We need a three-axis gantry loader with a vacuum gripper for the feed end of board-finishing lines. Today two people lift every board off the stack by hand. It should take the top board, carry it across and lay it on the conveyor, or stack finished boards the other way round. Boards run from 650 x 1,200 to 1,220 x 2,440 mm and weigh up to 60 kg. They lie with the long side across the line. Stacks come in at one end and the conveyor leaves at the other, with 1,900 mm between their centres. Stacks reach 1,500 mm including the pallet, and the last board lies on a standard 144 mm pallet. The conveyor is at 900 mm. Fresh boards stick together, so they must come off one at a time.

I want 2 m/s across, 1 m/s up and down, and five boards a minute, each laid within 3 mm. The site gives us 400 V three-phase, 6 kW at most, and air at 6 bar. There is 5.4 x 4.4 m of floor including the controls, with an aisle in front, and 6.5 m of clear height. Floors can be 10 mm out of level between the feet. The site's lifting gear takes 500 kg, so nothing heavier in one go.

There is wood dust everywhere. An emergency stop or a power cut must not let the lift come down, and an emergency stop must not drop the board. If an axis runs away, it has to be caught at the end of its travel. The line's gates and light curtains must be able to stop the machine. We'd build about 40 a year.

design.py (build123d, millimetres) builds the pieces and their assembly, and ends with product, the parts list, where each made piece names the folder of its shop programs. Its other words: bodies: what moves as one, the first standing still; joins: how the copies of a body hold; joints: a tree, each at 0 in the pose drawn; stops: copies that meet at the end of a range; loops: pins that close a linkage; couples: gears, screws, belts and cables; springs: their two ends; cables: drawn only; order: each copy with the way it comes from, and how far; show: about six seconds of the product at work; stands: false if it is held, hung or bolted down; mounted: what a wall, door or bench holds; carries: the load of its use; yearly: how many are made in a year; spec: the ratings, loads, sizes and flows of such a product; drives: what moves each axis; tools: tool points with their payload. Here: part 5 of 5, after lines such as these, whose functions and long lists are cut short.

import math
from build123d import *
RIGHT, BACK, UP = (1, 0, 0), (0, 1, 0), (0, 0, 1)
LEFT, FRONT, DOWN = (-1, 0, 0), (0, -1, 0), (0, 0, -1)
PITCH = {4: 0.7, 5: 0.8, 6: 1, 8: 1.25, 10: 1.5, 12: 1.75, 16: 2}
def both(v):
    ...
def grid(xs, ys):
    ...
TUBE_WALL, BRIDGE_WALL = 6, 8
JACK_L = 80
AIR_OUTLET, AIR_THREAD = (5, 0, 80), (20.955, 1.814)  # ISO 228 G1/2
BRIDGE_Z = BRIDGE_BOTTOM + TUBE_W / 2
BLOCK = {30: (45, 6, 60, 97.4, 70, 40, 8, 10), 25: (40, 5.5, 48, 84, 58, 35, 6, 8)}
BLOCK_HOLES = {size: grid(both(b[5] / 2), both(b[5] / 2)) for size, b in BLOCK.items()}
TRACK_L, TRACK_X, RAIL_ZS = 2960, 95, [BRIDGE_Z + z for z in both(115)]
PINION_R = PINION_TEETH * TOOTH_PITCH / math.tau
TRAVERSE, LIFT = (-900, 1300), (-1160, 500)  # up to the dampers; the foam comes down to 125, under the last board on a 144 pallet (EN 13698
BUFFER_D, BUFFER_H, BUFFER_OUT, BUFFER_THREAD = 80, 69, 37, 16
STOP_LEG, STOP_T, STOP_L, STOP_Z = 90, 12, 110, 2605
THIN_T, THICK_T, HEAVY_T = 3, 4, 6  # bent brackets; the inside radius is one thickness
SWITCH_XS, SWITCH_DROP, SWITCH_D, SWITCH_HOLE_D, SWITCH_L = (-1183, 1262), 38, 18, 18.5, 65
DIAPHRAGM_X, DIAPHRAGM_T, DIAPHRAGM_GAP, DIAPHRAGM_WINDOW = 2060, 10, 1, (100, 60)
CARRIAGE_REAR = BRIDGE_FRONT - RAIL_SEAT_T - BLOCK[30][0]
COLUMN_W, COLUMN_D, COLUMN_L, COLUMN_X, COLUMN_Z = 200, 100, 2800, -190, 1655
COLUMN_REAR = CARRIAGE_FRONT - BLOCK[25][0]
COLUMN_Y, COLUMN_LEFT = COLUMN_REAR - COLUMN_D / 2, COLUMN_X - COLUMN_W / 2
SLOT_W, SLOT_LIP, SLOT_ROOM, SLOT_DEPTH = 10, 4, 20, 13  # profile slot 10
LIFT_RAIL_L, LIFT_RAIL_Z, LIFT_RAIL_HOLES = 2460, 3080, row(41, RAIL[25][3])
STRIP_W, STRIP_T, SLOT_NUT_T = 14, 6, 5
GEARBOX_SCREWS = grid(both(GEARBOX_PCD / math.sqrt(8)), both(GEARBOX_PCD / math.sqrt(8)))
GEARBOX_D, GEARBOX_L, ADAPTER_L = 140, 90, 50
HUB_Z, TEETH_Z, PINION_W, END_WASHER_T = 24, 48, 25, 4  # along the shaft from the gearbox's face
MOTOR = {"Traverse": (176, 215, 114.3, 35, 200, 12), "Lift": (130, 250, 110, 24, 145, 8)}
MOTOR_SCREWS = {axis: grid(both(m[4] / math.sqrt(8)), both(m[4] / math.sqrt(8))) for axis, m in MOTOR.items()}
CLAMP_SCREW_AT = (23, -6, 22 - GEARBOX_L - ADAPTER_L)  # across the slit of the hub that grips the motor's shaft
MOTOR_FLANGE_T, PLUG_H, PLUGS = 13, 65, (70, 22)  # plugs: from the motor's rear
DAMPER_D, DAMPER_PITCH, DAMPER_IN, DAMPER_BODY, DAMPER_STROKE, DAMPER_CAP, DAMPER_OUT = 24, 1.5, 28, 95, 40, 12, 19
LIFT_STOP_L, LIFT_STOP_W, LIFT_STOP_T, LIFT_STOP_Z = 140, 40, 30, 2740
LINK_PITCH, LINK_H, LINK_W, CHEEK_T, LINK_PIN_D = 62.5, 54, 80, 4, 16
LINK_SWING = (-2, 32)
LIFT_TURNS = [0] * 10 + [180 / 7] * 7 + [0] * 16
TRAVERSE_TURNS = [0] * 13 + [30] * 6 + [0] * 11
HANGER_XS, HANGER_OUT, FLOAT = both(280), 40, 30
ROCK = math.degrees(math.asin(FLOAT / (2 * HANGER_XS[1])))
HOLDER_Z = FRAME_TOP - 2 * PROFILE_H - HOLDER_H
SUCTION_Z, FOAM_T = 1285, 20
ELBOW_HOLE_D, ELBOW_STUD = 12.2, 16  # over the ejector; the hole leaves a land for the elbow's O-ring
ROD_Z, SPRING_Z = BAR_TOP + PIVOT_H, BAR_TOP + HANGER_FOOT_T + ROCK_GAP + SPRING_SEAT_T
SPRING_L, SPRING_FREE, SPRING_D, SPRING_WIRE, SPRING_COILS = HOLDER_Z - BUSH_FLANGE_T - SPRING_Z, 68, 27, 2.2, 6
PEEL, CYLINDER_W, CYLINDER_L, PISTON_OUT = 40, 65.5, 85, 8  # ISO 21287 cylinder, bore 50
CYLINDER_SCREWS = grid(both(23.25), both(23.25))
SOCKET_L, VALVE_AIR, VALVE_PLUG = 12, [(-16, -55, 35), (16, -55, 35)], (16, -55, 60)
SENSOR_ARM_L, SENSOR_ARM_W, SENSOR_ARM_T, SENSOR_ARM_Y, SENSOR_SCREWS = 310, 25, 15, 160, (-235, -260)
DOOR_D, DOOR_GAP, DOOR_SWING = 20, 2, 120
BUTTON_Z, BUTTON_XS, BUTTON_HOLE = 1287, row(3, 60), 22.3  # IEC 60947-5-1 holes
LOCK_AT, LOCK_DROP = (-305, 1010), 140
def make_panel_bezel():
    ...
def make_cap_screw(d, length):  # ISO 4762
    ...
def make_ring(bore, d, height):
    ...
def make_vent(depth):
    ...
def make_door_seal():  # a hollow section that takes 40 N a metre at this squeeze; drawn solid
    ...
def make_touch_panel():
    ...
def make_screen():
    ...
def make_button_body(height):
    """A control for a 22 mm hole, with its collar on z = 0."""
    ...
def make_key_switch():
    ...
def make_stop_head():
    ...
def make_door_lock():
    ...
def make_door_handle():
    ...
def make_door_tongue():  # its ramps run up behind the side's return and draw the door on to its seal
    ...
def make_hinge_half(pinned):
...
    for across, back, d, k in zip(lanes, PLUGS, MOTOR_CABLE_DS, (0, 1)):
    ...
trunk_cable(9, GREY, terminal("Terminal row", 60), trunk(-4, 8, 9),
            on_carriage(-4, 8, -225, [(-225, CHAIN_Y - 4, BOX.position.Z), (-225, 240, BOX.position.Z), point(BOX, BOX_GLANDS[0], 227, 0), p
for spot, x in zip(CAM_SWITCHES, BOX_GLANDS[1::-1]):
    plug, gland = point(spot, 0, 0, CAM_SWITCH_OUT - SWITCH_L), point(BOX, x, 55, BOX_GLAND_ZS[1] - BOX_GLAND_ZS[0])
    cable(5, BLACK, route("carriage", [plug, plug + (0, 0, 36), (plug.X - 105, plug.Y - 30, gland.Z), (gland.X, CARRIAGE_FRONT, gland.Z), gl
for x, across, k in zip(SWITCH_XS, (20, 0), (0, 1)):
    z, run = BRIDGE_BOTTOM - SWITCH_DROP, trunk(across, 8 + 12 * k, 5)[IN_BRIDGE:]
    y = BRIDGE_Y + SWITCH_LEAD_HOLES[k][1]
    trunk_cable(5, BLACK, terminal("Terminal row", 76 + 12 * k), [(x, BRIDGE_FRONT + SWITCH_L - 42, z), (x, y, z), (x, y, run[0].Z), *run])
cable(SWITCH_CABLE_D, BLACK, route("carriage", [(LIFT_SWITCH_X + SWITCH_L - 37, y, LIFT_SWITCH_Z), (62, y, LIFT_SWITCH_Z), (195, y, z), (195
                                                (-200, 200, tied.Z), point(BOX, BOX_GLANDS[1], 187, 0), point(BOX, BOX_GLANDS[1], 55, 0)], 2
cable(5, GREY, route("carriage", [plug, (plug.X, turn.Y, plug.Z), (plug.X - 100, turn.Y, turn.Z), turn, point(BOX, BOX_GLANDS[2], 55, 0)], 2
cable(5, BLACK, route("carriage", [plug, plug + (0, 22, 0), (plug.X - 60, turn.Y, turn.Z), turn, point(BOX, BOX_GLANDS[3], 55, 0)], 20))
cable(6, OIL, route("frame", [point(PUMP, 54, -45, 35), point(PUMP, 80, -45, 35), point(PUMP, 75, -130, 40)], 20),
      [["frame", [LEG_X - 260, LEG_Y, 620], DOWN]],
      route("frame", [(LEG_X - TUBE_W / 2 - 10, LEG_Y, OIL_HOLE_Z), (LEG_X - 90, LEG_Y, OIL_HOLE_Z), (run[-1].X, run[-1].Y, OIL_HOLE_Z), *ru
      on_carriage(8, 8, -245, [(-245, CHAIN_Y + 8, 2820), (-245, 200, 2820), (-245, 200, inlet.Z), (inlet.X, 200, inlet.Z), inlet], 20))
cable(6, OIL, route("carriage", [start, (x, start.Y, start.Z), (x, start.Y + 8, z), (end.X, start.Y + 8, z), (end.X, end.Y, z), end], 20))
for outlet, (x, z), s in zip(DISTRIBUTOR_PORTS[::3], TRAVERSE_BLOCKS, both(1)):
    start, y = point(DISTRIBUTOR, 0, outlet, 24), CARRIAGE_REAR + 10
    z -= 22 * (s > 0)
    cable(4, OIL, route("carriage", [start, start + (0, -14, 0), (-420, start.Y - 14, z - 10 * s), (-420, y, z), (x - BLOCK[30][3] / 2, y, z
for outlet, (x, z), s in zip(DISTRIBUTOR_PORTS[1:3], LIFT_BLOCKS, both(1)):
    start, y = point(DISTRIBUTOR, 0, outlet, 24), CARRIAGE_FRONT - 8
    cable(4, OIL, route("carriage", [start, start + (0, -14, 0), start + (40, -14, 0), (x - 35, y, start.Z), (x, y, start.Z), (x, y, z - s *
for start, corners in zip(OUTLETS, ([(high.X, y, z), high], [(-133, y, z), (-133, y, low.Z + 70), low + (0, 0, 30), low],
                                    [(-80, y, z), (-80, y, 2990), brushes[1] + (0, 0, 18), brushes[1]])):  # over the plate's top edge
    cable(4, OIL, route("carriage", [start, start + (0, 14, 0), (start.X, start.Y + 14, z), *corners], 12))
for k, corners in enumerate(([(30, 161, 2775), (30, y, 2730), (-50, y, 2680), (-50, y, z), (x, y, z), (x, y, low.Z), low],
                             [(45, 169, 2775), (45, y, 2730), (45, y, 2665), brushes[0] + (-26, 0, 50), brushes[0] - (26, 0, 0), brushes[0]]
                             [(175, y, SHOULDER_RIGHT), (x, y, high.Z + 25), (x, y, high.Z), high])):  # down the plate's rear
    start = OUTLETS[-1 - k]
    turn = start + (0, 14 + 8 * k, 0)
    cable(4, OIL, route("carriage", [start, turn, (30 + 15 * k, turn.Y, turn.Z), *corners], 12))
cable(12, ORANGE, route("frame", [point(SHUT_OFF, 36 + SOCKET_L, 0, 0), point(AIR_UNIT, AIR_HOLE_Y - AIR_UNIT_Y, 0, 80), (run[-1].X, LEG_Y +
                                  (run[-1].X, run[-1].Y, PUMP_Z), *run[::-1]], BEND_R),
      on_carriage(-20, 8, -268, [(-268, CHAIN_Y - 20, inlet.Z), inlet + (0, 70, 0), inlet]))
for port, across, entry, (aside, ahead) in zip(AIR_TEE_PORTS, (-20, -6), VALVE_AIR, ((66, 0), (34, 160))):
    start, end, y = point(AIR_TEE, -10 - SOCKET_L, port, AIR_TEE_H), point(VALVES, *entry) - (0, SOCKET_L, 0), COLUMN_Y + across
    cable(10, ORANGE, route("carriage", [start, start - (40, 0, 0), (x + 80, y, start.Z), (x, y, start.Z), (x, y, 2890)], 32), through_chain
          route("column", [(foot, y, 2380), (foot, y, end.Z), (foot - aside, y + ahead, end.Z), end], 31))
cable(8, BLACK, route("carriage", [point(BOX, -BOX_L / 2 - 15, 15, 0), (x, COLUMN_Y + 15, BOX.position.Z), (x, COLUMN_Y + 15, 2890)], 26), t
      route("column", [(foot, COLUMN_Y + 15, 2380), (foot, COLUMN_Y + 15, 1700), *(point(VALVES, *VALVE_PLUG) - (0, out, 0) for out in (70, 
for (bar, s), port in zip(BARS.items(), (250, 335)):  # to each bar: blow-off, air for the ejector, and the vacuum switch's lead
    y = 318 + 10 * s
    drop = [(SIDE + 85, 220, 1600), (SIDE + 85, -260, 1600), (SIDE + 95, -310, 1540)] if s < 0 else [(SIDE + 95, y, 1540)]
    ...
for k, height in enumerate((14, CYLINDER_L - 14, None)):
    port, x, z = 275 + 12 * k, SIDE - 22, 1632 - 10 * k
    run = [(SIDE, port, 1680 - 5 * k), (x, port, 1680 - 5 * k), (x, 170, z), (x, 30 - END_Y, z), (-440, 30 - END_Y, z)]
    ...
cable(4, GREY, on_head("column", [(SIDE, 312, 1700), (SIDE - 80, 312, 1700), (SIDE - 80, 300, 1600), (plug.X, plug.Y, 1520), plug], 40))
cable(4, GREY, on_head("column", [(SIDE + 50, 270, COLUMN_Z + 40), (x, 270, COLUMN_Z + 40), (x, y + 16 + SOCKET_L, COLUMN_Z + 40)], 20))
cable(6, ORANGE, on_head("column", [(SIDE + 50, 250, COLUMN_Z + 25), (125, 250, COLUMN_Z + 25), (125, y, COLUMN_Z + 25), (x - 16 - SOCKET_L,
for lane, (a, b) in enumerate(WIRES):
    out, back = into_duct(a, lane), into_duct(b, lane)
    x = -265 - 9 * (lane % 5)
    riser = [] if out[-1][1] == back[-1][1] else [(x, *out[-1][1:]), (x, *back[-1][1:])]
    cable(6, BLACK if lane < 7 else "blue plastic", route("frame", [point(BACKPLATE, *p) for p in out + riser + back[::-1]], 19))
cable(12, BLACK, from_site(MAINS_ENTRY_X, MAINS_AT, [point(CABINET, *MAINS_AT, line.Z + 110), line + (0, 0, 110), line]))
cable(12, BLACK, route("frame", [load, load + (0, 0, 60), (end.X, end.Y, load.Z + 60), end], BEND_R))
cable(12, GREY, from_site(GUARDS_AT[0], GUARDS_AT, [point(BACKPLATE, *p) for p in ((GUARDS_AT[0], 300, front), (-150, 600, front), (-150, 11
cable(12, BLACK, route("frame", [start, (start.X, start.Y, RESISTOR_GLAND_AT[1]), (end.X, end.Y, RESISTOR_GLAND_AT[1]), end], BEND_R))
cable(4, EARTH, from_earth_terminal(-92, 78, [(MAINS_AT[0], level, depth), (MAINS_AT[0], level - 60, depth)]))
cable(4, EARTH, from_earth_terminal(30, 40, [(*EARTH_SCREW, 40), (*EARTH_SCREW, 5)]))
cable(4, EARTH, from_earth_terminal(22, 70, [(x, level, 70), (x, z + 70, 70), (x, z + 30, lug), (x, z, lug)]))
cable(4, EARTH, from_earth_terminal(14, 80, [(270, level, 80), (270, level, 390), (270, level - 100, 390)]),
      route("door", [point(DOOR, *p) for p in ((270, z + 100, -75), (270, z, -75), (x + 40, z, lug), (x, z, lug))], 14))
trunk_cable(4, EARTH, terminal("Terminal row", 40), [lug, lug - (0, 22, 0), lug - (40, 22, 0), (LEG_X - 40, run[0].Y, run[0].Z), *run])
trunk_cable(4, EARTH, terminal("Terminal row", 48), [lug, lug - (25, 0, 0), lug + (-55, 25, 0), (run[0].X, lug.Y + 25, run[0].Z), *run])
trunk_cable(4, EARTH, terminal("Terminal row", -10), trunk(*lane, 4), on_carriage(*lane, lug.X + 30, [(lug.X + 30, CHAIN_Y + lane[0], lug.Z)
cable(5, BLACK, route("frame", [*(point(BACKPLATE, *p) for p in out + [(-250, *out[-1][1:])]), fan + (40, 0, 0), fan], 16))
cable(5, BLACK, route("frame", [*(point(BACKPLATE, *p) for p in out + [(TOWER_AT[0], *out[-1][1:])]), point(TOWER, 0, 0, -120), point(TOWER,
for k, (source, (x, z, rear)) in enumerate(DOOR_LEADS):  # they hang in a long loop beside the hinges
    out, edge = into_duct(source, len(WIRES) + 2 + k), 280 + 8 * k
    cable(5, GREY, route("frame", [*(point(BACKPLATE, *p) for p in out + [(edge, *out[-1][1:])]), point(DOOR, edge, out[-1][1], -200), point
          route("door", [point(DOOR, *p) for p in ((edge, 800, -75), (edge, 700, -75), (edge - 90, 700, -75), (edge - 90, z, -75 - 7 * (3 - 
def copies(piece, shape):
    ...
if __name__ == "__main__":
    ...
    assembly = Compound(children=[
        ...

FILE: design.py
        *copies("Hinge socket half", make_hinge_half(False)),  # Hinge socket half
        *copies("Door seal", make_door_seal()),  # Door seal
        *copies("Panel bezel", make_panel_bezel()),  # Panel bezel
        *copies("Touch panel", make_touch_panel()),  # Touch panel
        *copies("Touch screen", make_screen()),  # Touch screen
        *copies("Power lamp", make_button_body(16)),  # Power lamp
        *copies("Key switch", make_key_switch()),  # Key switch
        *copies("Stop legend", make_ring(BUTTON_HOLE, 58, 1)),  # Stop legend
        *copies("Emergency stop", make_button_body(11)),  # Emergency stop
        *copies("Emergency stop head", make_stop_head()),  # Emergency stop head
        *copies("Door lock", make_door_lock()),  # Door lock
        *copies("Door handle", make_door_handle()),  # Door handle
        *copies("Door tongue", make_door_tongue()),  # Door tongue
        *copies("Filter fan", make_vent(60)),  # Filter fan
        *copies("Inlet filter", make_vent(20)),  # Inlet filter
        *copies("Screw M5x10", make_cap_screw(5, 10)),  # Screw M5x10
        *copies("Screw M5x20", make_cap_screw(5, 20)),  # Screw M5x20
        *copies("Screw M5x25", make_cap_screw(5, 25)),  # Screw M5x25
        *copies("Screw M6x8", make_cap_screw(6, 8)),  # Screw M6x8
        *copies("Screw M6x10", make_cap_screw(6, 10)),  # Screw M6x10
        *copies("Screw M6x16", make_cap_screw(6, 16)),  # Screw M6x16
        *copies("Screw M6x20", make_cap_screw(6, 20)),  # Screw M6x20
        *copies("Screw M6x25", make_cap_screw(6, 25)),  # Screw M6x25
        *copies("Screw M6x30", make_cap_screw(6, 30)),  # Screw M6x30
        *copies("Screw M8x12", make_cap_screw(8, 12)),  # Screw M8x12
        *copies("Screw M8x16", make_cap_screw(8, 16)),  # Screw M8x16
        *copies("Screw M8x20", make_cap_screw(8, 20)),  # Screw M8x20
        *copies("Screw M8x25", make_cap_screw(8, 25)),  # Screw M8x25
        *copies("Screw M8x35", make_cap_screw(8, 35)),  # Screw M8x35
        *copies("Screw M8x40", make_cap_screw(8, 40)),  # Screw M8x40
        *copies("Screw M8x45", make_cap_screw(8, 45)),  # Screw M8x45
        *copies("Screw M8x65", make_cap_screw(8, 65)),  # Screw M8x65
        *copies("Screw M8x95", make_cap_screw(8, 95)),  # Screw M8x95
        *copies("Screw M10x25", make_cap_screw(10, 25)),  # Screw M10x25
        *copies("Screw M10x55", make_cap_screw(10, 55)),  # Screw M10x55
        *copies("Screw M12x25", make_cap_screw(12, 25)),  # Screw M12x25
        *copies("Screw M12x30", make_cap_screw(12, 30)),  # Screw M12x30
        *copies("Screw M12x35", make_cap_screw(12, 35)),  # Screw M12x35
    ])


# ================================================================ the product
def made(material, finish, names, **more):
    return {name: {"folder": name.lower().replace(" ", "_").replace("-", "_"), "material": material, "finish": finish, **more} for name in names.split(", ")}


def bought(name, material, finish, grams, threads=()):
    return {"bought": name, "material": material, "finish": finish, "grams": grams, **({"threads": threads} if threads else {})}


def thread(male, d, z0, z1, points=((0, 0),), pitch=None):
    return [{"male": male, "d": d, "pitch": pitch or PITCH[d], "from": [x, y, z0], "to": [x, y, z1]} for x, y in points]


def air_thread(male, start):
    return [{"male": male, "d": AIR_THREAD[0], "pitch": AIR_THREAD[1], "from": list(start), "to": [start[0] - SOCKET_L, *start[1:]]}]


STEEL, PLATE_ALLOY, PROFILE_ALLOY = "mild steel S235", "aluminium 6061-T6", "aluminium 6063-T6"
PALE_COAT, BLACK_COAT, DARK = "#d3d5da paint", "black paint", "black plastic"
CHAIN, TOWER_LIGHT, STOP, LATCH = "energy chain 46 x 63, pitch 62.5", "signal tower, three LED tiers, 24 V 3 W", "emergency stop button 22 mm, 2 NC, 24 V 6 A", "cabinet handle lock with key cylinder, quarter turn with detent"
FILTER, TOUCH, HINGE = "air filter-regulator G1/2, 10 bar, with gauge, bracket and lockable shut-off and dump valve", "touch panel 10 inch, 24 V 10 W", "weld-on lift-off hinge 12 x 120 with stop"
MAIN_SWITCH = "main switch, three poles, 400 V 32 A, with padlock handle, for a 22 mm hole"
PANEL_THREAD = thread(True, 22, 0, -16, pitch=1.5)
PIECES = {
    **made(STEEL, PALE_COAT, "Leg, Service leg, Portal beam, Bridge", inside="blackened steel"),  # oiled mill scale inside
    **made(STEEL, PALE_COAT, "Leg pad, Jack bar, Knee gusset, Seat pad, Bridge sole, Bridge pad, Chain tray, Shelf, Backplate boss"),
    **made(STEEL, PALE_COAT, "Rail seat, Short rail seat, Rack seat, Slow-down cam, Limit cam, Door stile, Door rail"),
    **made(STEEL, BLACK_COAT, "Foot plate, Foot upright, Foot rib, Bracket toe, Bracket upright, Bracket rib, End stop, Stop rib, Switch bracket"),
    **made(STEEL, BLACK_COAT, "Chain post, Chain arm, Peeler bracket, Plinth channel, Plinth side, Plinth entry side"),
    **made(STEEL, "blackened steel", "Drive plate"),  # no coat that could settle under its screws
    **made(STEEL, "zinc steel", "Switch flag, Lift switch bracket, Lift stop, Damper holder, Hanger foot, Foot shim, Backplate"),
    **made(STEEL, "steel", "Rail strip, Rack strip, Bridge diaphragm"),
    **made("steel DC01", PALE_COAT, "Cabinet back, Cabinet left side, Cabinet right side, Cabinet floor, Cabinet roof, Cabinet sill, Cabinet door"),
    **made(PLATE_ALLOY, "aluminium", "Carriage plate, Striker, Mesh adjuster, Chain spacer, Adapter plate, Hanger holder, Hanger flange, Panel bezel, Peeler rod, Peeler seat, Sensor arm"),
    **made(PLATE_ALLOY, "#4f7fb8 paint", "Bar cap, Exhaust cap"),
    **made(PROFILE_ALLOY, "aluminium", "Column, Column duct, Spine, End profile, Hanger beam, Suction bar"),
    **made("stainless steel 303", "stainless steel", "Hanger rod, Slotted hanger rod"),
    **made("spring steel", "steel", "Hanger spring"),
    **made("rubber NBR", "black rubber", "Cap gasket"),
    **made("foam", "black rubber", "Foam pad"),
    **made(STEEL, PALE_COAT, "Stop pad"),
    **made(PLATE_ALLOY, "aluminium", "Cable arm"),
    **{name: {"bought": "ISO4762 " + name.split()[1], "finish": "blackened steel"} for name in PLACES if name.startswith("Screw")},
    **{f"Nut M{d}": {"bought": f"ISO4032 M{d}", "finish": "blackened steel"} for d in (8, 10, 16)},
    "Thick washer M8": bought("thick washer DIN 7349 8.4 x 21 x 4", "mild steel", "zinc steel", 9),
    "Thick washer M12": bought("thick washer DIN 7349 13 x 30 x 6", "mild steel", "blackened steel", 27),
    **{f"Earth lug M{d}": bought(f"ring terminal M{d} with toothed washer", "copper", "tin", grams) for d, grams in ((6, 1.3), (8, 2.3))},
    "Rod washer": bought("large washer ISO 7094 9 x 28 x 3", "mild steel", "zinc steel", 13),
    "Hanger pin": bought("hardened dowel pin ISO 8734 8 x 60", "bearing steel", "ground steel", 23),
    "Column dowel": bought("hardened dowel pin ISO 8734 12 x 60", "bearing steel", "ground steel", 53),
    "Jack screw": {"bought": f"ISO4017 M16x{JACK_L}", "finish": "blackened steel"},
    "Lock nut M8": {"bought": "ISO7040 M8"},
    "Slot nut": bought("T-slot nut, slot 10, M8", "mild steel", "zinc steel", 14, thread(False, 8, -1, -SLOT_LIP - SLOT_NUT_T)),
    "Rail cap": bought("hole cap for size 30 rails", "acetal (POM)", "#12876a plastic", 1),
    "Traverse rack": bought("helical rack, module 2, 24 x 24 x 2960, hardened and ground", "steel C45", "blackened steel", 12000),
    "Lift rack": bought("helical rack, module 2, 24 x 24 x 1900, hardened and ground", "steel C45", "blackened steel", 7700),
    "Pinion": bought("helical pinion, module 2, 45 teeth, bore 32 with keyway, hardened and ground", "case-hardening steel 16MnCr5", "blackened steel", 1570),
    "Pinion key": bought("parallel key DIN 6885 A 10 x 8 x 40", "steel C45", "steel", 24),
    "End washer": bought("shaft end washer 11 x 42 x 4", "steel C45", "blackened steel", 40),
    "Traverse buffer": bought("elastomer profile damper 80 x 69 with M16 screw, stroke 32, 840 J", "TPE", "black rubber", 340, thread(True, BUFFER_THREAD, 0, -STOP_T - 4)),
    "Lift buffer": bought("hydraulic shock absorber M24 x 1.5, stroke 40, 390 J", "steel", "blackened steel", 400, thread(True, DAMPER_D, DAMPER_BODY, -DAMPER_IN, pitch=DAMPER_PITCH)),
    "Damper nut": bought("thin lock nut M24 x 1.5", "steel", "blackened steel", 21, thread(False, DAMPER_D, 0, 8, pitch=DAMPER_PITCH)),
    "Hanger cushion": bought("cellular polyurethane ring buffer 16.5 x 28 x 40, 30 N/mm", "foam", "#d8c9a0 plastic", 10),
    "Chain link": bought(CHAIN, "PA6-GF30", "#22222e plastic", 70),
    "Chain fixed end": bought(CHAIN, "PA6-GF30", "#22222e plastic", 60),
    "Chain moving end": bought(CHAIN, "PA6-GF30", "#22222e plastic", 55),
    "Proximity switch": bought("inductive proximity sensor M18, 8 mm, 24 V PNP", "brass", "nickel", 60, thread(True, SWITCH_D, 0, 8 - SWITCH_L, pitch=1)),
    "Switch nut": bought("sensor lock nut M18 x 1", "brass", "nickel", 8, thread(False, SWITCH_D, 0, 4, pitch=1)),
    "Bridge grommet": bought("rubber grommet 80, for 8 mm walls", "rubber", "black rubber", 12),
    "Beam grommet": bought("rubber grommet 80, for 6 mm walls", "rubber", "black rubber", 10),
    "Trunk gland": bought("split multi-cable gland 80 with strain relief, snap-in", "rubber", "black rubber", 140),
    "Leg gland": bought("split multi-cable gland 80 with strain relief, snap-in, for 6 mm walls", "rubber", "black rubber", 140),
    "Floor trunking": bought("tread-proof steel trunking 100 x 60 x 560 with lid and end flange", "mild steel", "zinc steel", 2900),
    **{f"{place} trim": bought(f"clip-on edge trim for {wall} mm", "rubber", "black rubber", 6) for place, wall in (("Leg", TUBE_WALL), ("Diaphragm", DIAPHRAGM_T), ("Plinth", THIN_T))},
    "Door seal": bought("self-adhesive hollow D seal 12 x 9.5", "rubber EPDM", "black rubber", 200),
    "Lead grommet": bought("rubber grommet 16, for 8 mm walls", "rubber", "black rubber", 2),
    "Tube grommet": bought("rubber grommet 16, for 6 mm walls", "rubber", "black rubber", 2),
    "Cable tie": bought("cable tie 7.6 x 300", "PA6", DARK, 3),
    "Arm cable tie": bought("cable tie 4.8 x 200", "PA6", DARK, 1.2),
    "Gearbox cable tie": bought("heat-stabilised cable tie 4.8 x 530", "PA6", DARK, 3.5),

    "Fall lock": bought("rail clamp for size 25, closed by springs, opened by 24 V 12 W", "steel", "nickel", 1100, thread(False, 6, BLOCK[25][0], BLOCK[25][0] - BLOCK[25][7], BLOCK_HOLES[25])),
    "Junction box": bought("junction box 140 x 80 x 75 with terminals and glands, 24 V", "PC", DARK, 400),
    "Oil pump": bought("hand oil pump, 0.5 l, 8 cm3 a stroke", "aluminium", "aluminium", 1500),
    "Oil distributor": bought("four-way oil distributor", "brass", "brass", 170),
    "Rear oil distributor": bought("six-way oil distributor with through port", "brass", "brass", 270),
    "Oil brush": bought("oiling brush with M8 stud, tube 4", "brass", "brass", 45, thread(True, 8, 0, -12)),
    "Air tee": bought("push-in manifold on an M8 stud, tube 12 to two of 10", "aluminium", "aluminium", 60, thread(True, 8, 0, -12)),
    "Air shut-off": bought(FILTER, "aluminium", BLACK_COAT, 200, air_thread(True, (0, 0, 0))),
    "Air regulator": bought(FILTER, "aluminium", BLACK_COAT, 600, [{"male": False, "d": 42, "pitch": 1.5, "from": [-45, -26, 80], "to": [-45, -16, 80]}] + air_thread(False, AIR_OUTLET)),
    "Air filter bowl": bought(FILTER, "PC", "#9a927f plastic", 120, thread(True, 42, 0, -10, pitch=1.5)),
    "Hanger bush": bought("flanged sintered bronze bush 16 x 22 x 16", "sintered bronze", "bronze", 25),
    # Each bar has its own valve for the ejector, open without current, and its own for blow-off; the other two work the peeler and its cup
    "Valve unit": bought("valve terminal, six solenoid valves 24 V 1 W, two of them open without current, with one pressure regulator, one ejector and sensor inputs", "aluminium", DARK, 950),
    "Pressure switch": bought("air pressure sensor 0 to 10 bar, 24 V", "PBT-GF30", "#0a8cc8 plastic", 110, thread(True, 8, 0, -9)),
    "Vacuum switch": bought("vacuum sensor M5, 24 V", "PBT-GF30", GREY, 10, thread(True, 5, 0, -4)),
    "Board sensor": bought("photoelectric sensor, 24 V PNP", "PBT-GF30", DARK, 50, thread(False, 5, 0, 13, grid([0], SENSOR_SCREWS))),
    "Ejector": bought("multi-stage plug-in vacuum ejector with check valve, 6 bar, 5 l/s", "aluminium", "aluminium", 200, thread(False, 12, 0, -10, pitch=1.5)),
    "Bar elbow": bought("push-in elbow M12 x 1.5 with O-ring, tube 8", "brass", "nickel", 32, thread(True, 12, 0, -ELBOW_STUD, pitch=1.5)),
    "Port valve": bought("self-closing ball valve insert 8 for area grippers, snap-in, with sealing lip", "acetal (POM)", DARK, 0.8),
    "Peeler elbow": bought("push-in elbow M5 with sealing ring, tube 4", "brass", "nickel", 8, thread(True, 5, 0, -4)),
    "Peeler cylinder": bought("compact air cylinder 50 x 40, 6 bar", "aluminium", "aluminium", 620, thread(False, 8, 0, 17, CYLINDER_SCREWS)),
    "Peeler piston": bought("compact air cylinder 50 x 40, 6 bar", "stainless steel", "stainless steel", 170, thread(False, 10, -PISTON_OUT, 16 - PISTON_OUT)),
    "Peeler cup": bought("vacuum bellows cup 100 with M8 nipple", "silicone", "white plastic", 95, thread(True, 8, 0, 10)),
    "Hinge pin half": bought(HINGE, STEEL, PALE_COAT, 175),
    "Hinge socket half": bought(HINGE, STEEL, PALE_COAT, 80),
    **{name: bought("cable gland M22 x 1.5", "PA6", GREY, 15, thread(True, 22, 0, -12, pitch=1.5)) for name in ("Mains gland", "Cable gland")},
    "Isolator handle": bought(MAIN_SWITCH, "PA6 V0", "#a01418 plastic", 70, PANEL_THREAD),
    "Isolator": bought(MAIN_SWITCH, "PA6 V0", GREY, 190, thread(False, 22, 0, 18, pitch=1.5)),
    "Panel nut": bought("panel nut M22 x 1.5", "PA6", GREY, 2, thread(False, 22, 0, 5, pitch=1.5)),
    "Lifting eye": bought("eye bolt DIN 580 M10", "mild steel", "zinc steel", 110, thread(True, 10, 0, -17)),
    "Tower stem": bought(TOWER_LIGHT, "ABS", DARK, 350, PANEL_THREAD),
    "Tower green": bought(TOWER_LIGHT, "PC", "#0a9a8a plastic", 50),
    "Tower amber": bought(TOWER_LIGHT, "PC", "#f58a14 plastic", 50),
    "Tower red": bought(TOWER_LIGHT, "PC", "#dc1418 plastic", 50),
    "Tower cap": bought(TOWER_LIGHT, "ABS", DARK, 40),
    "Filter fan": bought("filter fan 148, snap-in, 24 V 6 W", "ABS", "#b5ada6 plastic", 420),
    "Inlet filter": bought("inlet filter grille 148, snap-in", "ABS", "#b5ada6 plastic", 140),
    "Wire duct": bought("slotted wiring duct 60 x 55", "PVC", GREY, 170),
    "Top-hat rail": bought("top-hat rail EN 60715 35 x 7.5", "mild steel", "zinc steel", 170),
    "Main breaker": bought("isolating circuit breaker, four poles, 400 V 16 A", "PA6 V0", "white plastic", 500),
    "Contactor": bought("contactor, three poles, 400 V 18 A, coil 24 V", "PA6 V0", "dark grey plastic", 480),
    "Safety relay": bought("two-channel safety relay with delayed contacts, 24 V", "PA6 V0", "yellow plastic", 350),
    "Power supply": bought("rail power supply, 400 V to 24 V 10 A", "aluminium", "aluminium", 1000),
    "Supply breaker": bought("circuit breaker, two poles, 400 V 4 A", "PA6 V0", "white plastic", 250),
    "Branch fuses": bought("electronic fuse, eight channels, 24 V, 0.5 to 6 A each", "PA6 V0", GREY, 200),
    "Controller": bought("PLC with motion bus, 24 inputs and 16 outputs, 24 V", "PC-ABS V0", "dark grey plastic", 650),
    "Terminal row": bought("row of 38 two-tier plug-in rail terminals with earth terminals, 76 ways, 2.5 mm2", "PA6 V0", GREY, 750),
    "Line filter": bought("three-phase line filter, 400 V 16 A", "aluminium", "aluminium", 1300),
    "Traverse drive": bought("servo amplifier 400 V 1.5 kW, 14 A peak, with safe torque off and brake output", "aluminium", DARK, 2700),
    "Lift drive": bought("servo amplifier 400 V 3 kW, 24 A peak, with safe torque off and brake output", "aluminium", DARK, 3600),
    "Braking resistor": bought("braking resistor 50 ohm 400 W in a touch guard, with thermal cut-out", "aluminium", "aluminium", 2400),
    "Touch panel": bought(TOUCH, "PC-ABS V0", "#38383a plastic", 900),
    "Touch screen": bought(TOUCH, "glass", "#f2f4ff plastic", 100),
    "Power lamp": bought("LED pilot lamp 22 mm, white, 24 V", "PC", "white plastic", 20, PANEL_THREAD),
    "Key switch": bought("key selector switch 22 mm, 24 V", "zinc", "chrome", 70, PANEL_THREAD),
    "Stop legend": bought("emergency stop legend ring 58", "PVC", "yellow plastic", 3),
    "Emergency stop": bought(STOP, "PA6", DARK, 42, PANEL_THREAD),
    "Emergency stop head": bought(STOP, "PA6", "#a01418 plastic", 14),
    "Door lock": bought(LATCH, "zinc", "chrome", 300, PANEL_THREAD + thread(False, 5, 0, 9.5, [(0, -LOCK_DROP)])),
    "Door handle": bought(LATCH, "zinc", BLACK_COAT, 200, thread(False, 6, -27.8, -16)),
    "Door tongue": bought("ramped lock tongue, 8 mm square", "mild steel", "zinc steel", 18),
}
for axis, size, length, rail_grams, block_grams, motor, case_grams, rotor_grams in (
        ("Traverse", 30, TRACK_L, 13200, 880, "AC servo motor 400 V 1.5 kW, 7.2 N m, 2000 rpm, absolute encoder, brake 24 V 25 N m", 12000, 3900),
        ("Lift", 25, LIFT_RAIL_L, 7900, 510, "AC servo motor 400 V 3 kW, 14.3 N m, 2000 rpm, absolute encoder, brake 24 V 25 N m", 10500, 3800)):
    guide, gearbox, face = f"profile rail and carriage {size}, standard, {length} long", f"planetary gearbox size 120, {DRIVES[axis][1]}:1", -GEARBOX_L - ADAPTER_L
    top, tapped, deep = BLOCK[size][0], *BLOCK[size][6:]
    PIECES.update({
        f"{axis} rail": bought(guide, "bearing steel", "ground steel", rail_grams),
        f"{axis} block": bought(guide, "bearing steel", "ground steel", block_grams, thread(False, tapped, top, top - deep, BLOCK_HOLES[size])),
        f"{axis} gearbox housing": bought(gearbox, "steel", BLACK_COAT, 4600, thread(False, 8, 0, -16, GEARBOX_SCREWS)),
        f"{axis} gearbox adapter": bought(gearbox, "aluminium", "aluminium", 1500, thread(False, MOTOR[axis][5], face, face + MOTOR_FLANGE_T, MOTOR_SCREWS[axis])),
        f"{axis} gearbox output": bought(gearbox, "steel", "steel", 2600, thread(False, 10, TEETH_Z + PINION_W - 0.5, TEETH_Z + PINION_W - 24.5)),
        f"{axis} gearbox input": bought(gearbox, "steel", "steel", 600, [{"male": False, "d": 6, "pitch": 1, "from": [CLAMP_SCREW_AT[0], 0.75, CLAMP_SCREW_AT[2]], "to": [CLAMP_SCREW_AT[0], 18, CLAMP_SCREW_AT[2]]}]),
        f"{axis} motor": bought(motor, "aluminium", BLACK_COAT, case_grams),
        f"{axis} motor rotor": bought(motor, "steel", "steel", rotor_grams),
    })


def joint(name, kind, parent, child, place, axis, span=None, **more):
    return {"name": name, "type": kind, "on": parent, "moves": child, "at": list(place), "axis": list(axis), **({"range": list(span)} if span else {}), **more}


JOINTS = [
    joint("traverse", "slide", "frame", "carriage", (COLUMN_X, CARRIAGE_REAR, BRIDGE_Z), RIGHT, TRAVERSE),
    joint("lift", "slide", "carriage", "column", (COLUMN_X, COLUMN_REAR, LIFT_STOP_Z), UP, LIFT),
    joint("peel", "slide", "column", "peeler", PEELER.position, DOWN, (0, PEEL)),
    *[joint(rod + " float", "slide", "column", rod, point(hanger, 0, 0, HOLDER_Z), UP, (0, FLOAT)) for bar in BARS for rod, hanger in zip(RODS[bar], HANGERS[bar])],
    *[joint(bar + " rock", "hinge", RODS[bar][0], bar, point(HANGERS[bar][0], 0, 0, ROD_Z), BACK, both(ROCK)) for bar in BARS],
    joint("door", "hinge", "frame", "door", HINGES[0].position, UP, (0, DOOR_SWING), after={"handle": 90}),
    joint("handle", "hinge", "door", "handle", LOCK.position, FRONT, (0, 90), holds_by=["Door lock-1", "Door handle-1"]),
]
COUPLES = []
LOOPS = [{"between": [RODS[bar][1], bar], "at": list(point(HANGERS[bar][1], 0, 0, ROD_Z)), "axis": list(BACK), "type": "slot", "along": list(RIGHT)} for bar in BARS]
for k, (axis, (face, ratio)) in enumerate(DRIVES.items(), 1):
    name = axis.lower()
    JOINTS += [joint(f"{name} {part}", "hinge", "carriage", f"{name} {part}", face.position, BACK) for part in ("pinion", "rotor")]
    COUPLES += [{"follows": f"{name} pinion", "drive": name, "ratio": math.degrees(1 / PINION_R), "between": [f"Pinion-{k}", f"{axis} rack-1"]},
                {"follows": f"{name} rotor", "drive": f"{name} pinion", "ratio": ratio, "between": [f"{axis} gearbox input-1", f"{axis} gearbox output-1"], "unit": True}]
TURNS = {"traverse": TRAVERSE_TURNS, "lift": LIFT_TURNS}
for name, links in CHAINS.items():
    JOINTS += [joint(f"{name} chain {k}", "hinge", links[k - 1][0], body, frame.position, BACK, [v - TURNS[name][k] for v in LINK_SWING], limp=True)
               for k, (body, frame) in enumerate(links[1:-1], 1)]
    LOOPS.append({"between": [links[-2][0], links[-1][0]], "at": list(links[-1][1].position), "axis": list(BACK)})


def rolled(name, links):
    """An axis moved by twice the pitch for each link that its chain's bend rolls on; the pins at the chain's ends find their own angle."""
    turns, shift = TURNS[name], links if name == "lift" else -links
    return {name: 2 * LINK_PITCH * links, **{f"{name} chain {k}": turns[(k - shift) % len(turns)] - turns[k] for k in range(2, len(turns) - 6)}}


def travel(name, start, end, seconds):
    way = 1 if end > start else -1
    return [{"move": rolled(name, k), "seconds": seconds, "steady": True} for k in range(start + way, end + way, way)]


def touch(press, peel):
    return [{"move": {**{rod + " float": press for rod in ALL_RODS}, "peel": peel}, "seconds": 0.25}]


# One cycle: over the stack, down, grip and peel, up, across, down on the conveyor, and back
SHOW = (travel("traverse", 0, -6, 0.08) + travel("lift", 0, -7, 0.13) + touch(10, PEEL) + touch(0, 0) + travel("lift", -7, 1, 0.13)
        + travel("traverse", -6, 8, 0.08) + travel("lift", 1, -3, 0.13) + travel("lift", -3, 0, 0.13) + travel("traverse", 8, 0, 0.08))

product = {
    "name": "Gantry panel loader with vacuum gripper",
    "yearly": 40,
    "pieces": PIECES,
    "bodies": BODIES,
    "joins": JOINS,
    "joints": JOINTS,
    "couples": COUPLES,
    "loops": LOOPS,
    "stops": [
        {"joint": "traverse", "at": TRAVERSE[0], "between": ["Carriage plate-1", "Traverse buffer-1"]},
        {"joint": "traverse", "at": TRAVERSE[1], "between": ["Carriage plate-1", "Traverse buffer-2"]},
        {"joint": "lift", "at": LIFT[0], "between": ["Lift stop-1", "Lift buffer-2"]},
        {"joint": "lift", "at": LIFT[1], "between": ["Lift stop-2", "Lift buffer-1"]},
        *[{"joint": rod + " float", "at": 0, "between": [f"Hanger cushion-{k}", f"Hanger bush-{2 * k - 1}"]} for k, rod in enumerate(ALL_RODS, 1)],
        *[{"joint": rod + " float", "at": FLOAT, "between": [BODIES[rod][0], f"Hanger bush-{2 * k}"]} for k, rod in enumerate(ALL_RODS, 1)],
        {"joint": "door", "at": DOOR_SWING, "between": ["Cabinet door-1", "Hinge pin half-1"]},
    ],
    # Force: motor torque x ratio x 0.95 over the pinion's radius; the lift's peak is its drive's current limit, set for the dampers.
    # The peeler's force is given at 6 bar; its regulator is set to 2 bar, so that it stalls at 320 N, before its cup lets go.
    "drives": [
        {"joint": "traverse", "by": ["Traverse motor-1", "Traverse motor rotor-1"], "rated": 710, "peak": 2130, "speed": 2000, "brake": True},
        {"joint": "lift", "by": ["Lift motor-1", "Lift motor rotor-1"], "rated": 2840, "peak": 3500, "speed": 1000, "brake": True},
        {"joint": "peel", "by": ["Peeler cylinder-1", "Peeler piston-1"], "rated": 950, "peak": 1050, "speed": 200},
    ],
    "tools": [{"on": "Adapter plate-1", "at": [COLUMN_X, COLUMN_Y, SUCTION_Z], "payload_kg": 60}],
    "springs": [{"copy": f"Hanger spring-{k}", "from": [rod, list(spot.position)], "to": ["column", list(point(spot, 0, 0, SPRING_L))]}
                for k, (rod, spot) in enumerate(zip(ALL_RODS, PLACES["Hanger spring"]), 1)],
    "cables": CABLES,
    "order": ORDER,
    "show": SHOW,
    "carries": [{"on": ["Suction bar-1", "Suction bar-2"], "newtons": 590}],  # at 0.4 bar the 96 foam cells hold 2,770 N; the 56 on a board 600 wide, 1,620 N
    "stands": False,
    # Each foot takes four M16 anchors of the site, and the plinth four M12 before the cabinet is set on it
    "mounted": [f"Foot plate-{k}" for k in range(1, 5)] + ["Plinth channel-1", "Plinth channel-2"],
    "spec": {
        "grams": 1580000,
        "volts": 400,
        "watts": 6000,
        # The peeler's suction line works at 0.6 bar under the atmosphere, not over it
        "flows": [{"of": "air", "bar": 0.6, "bore": 2, "in": list(point(PEELER_ROD, 0, 0, -12)), "out": list(point(SPOT["Peeler elbow-1"], 10, 0, 10))}],
    },
}
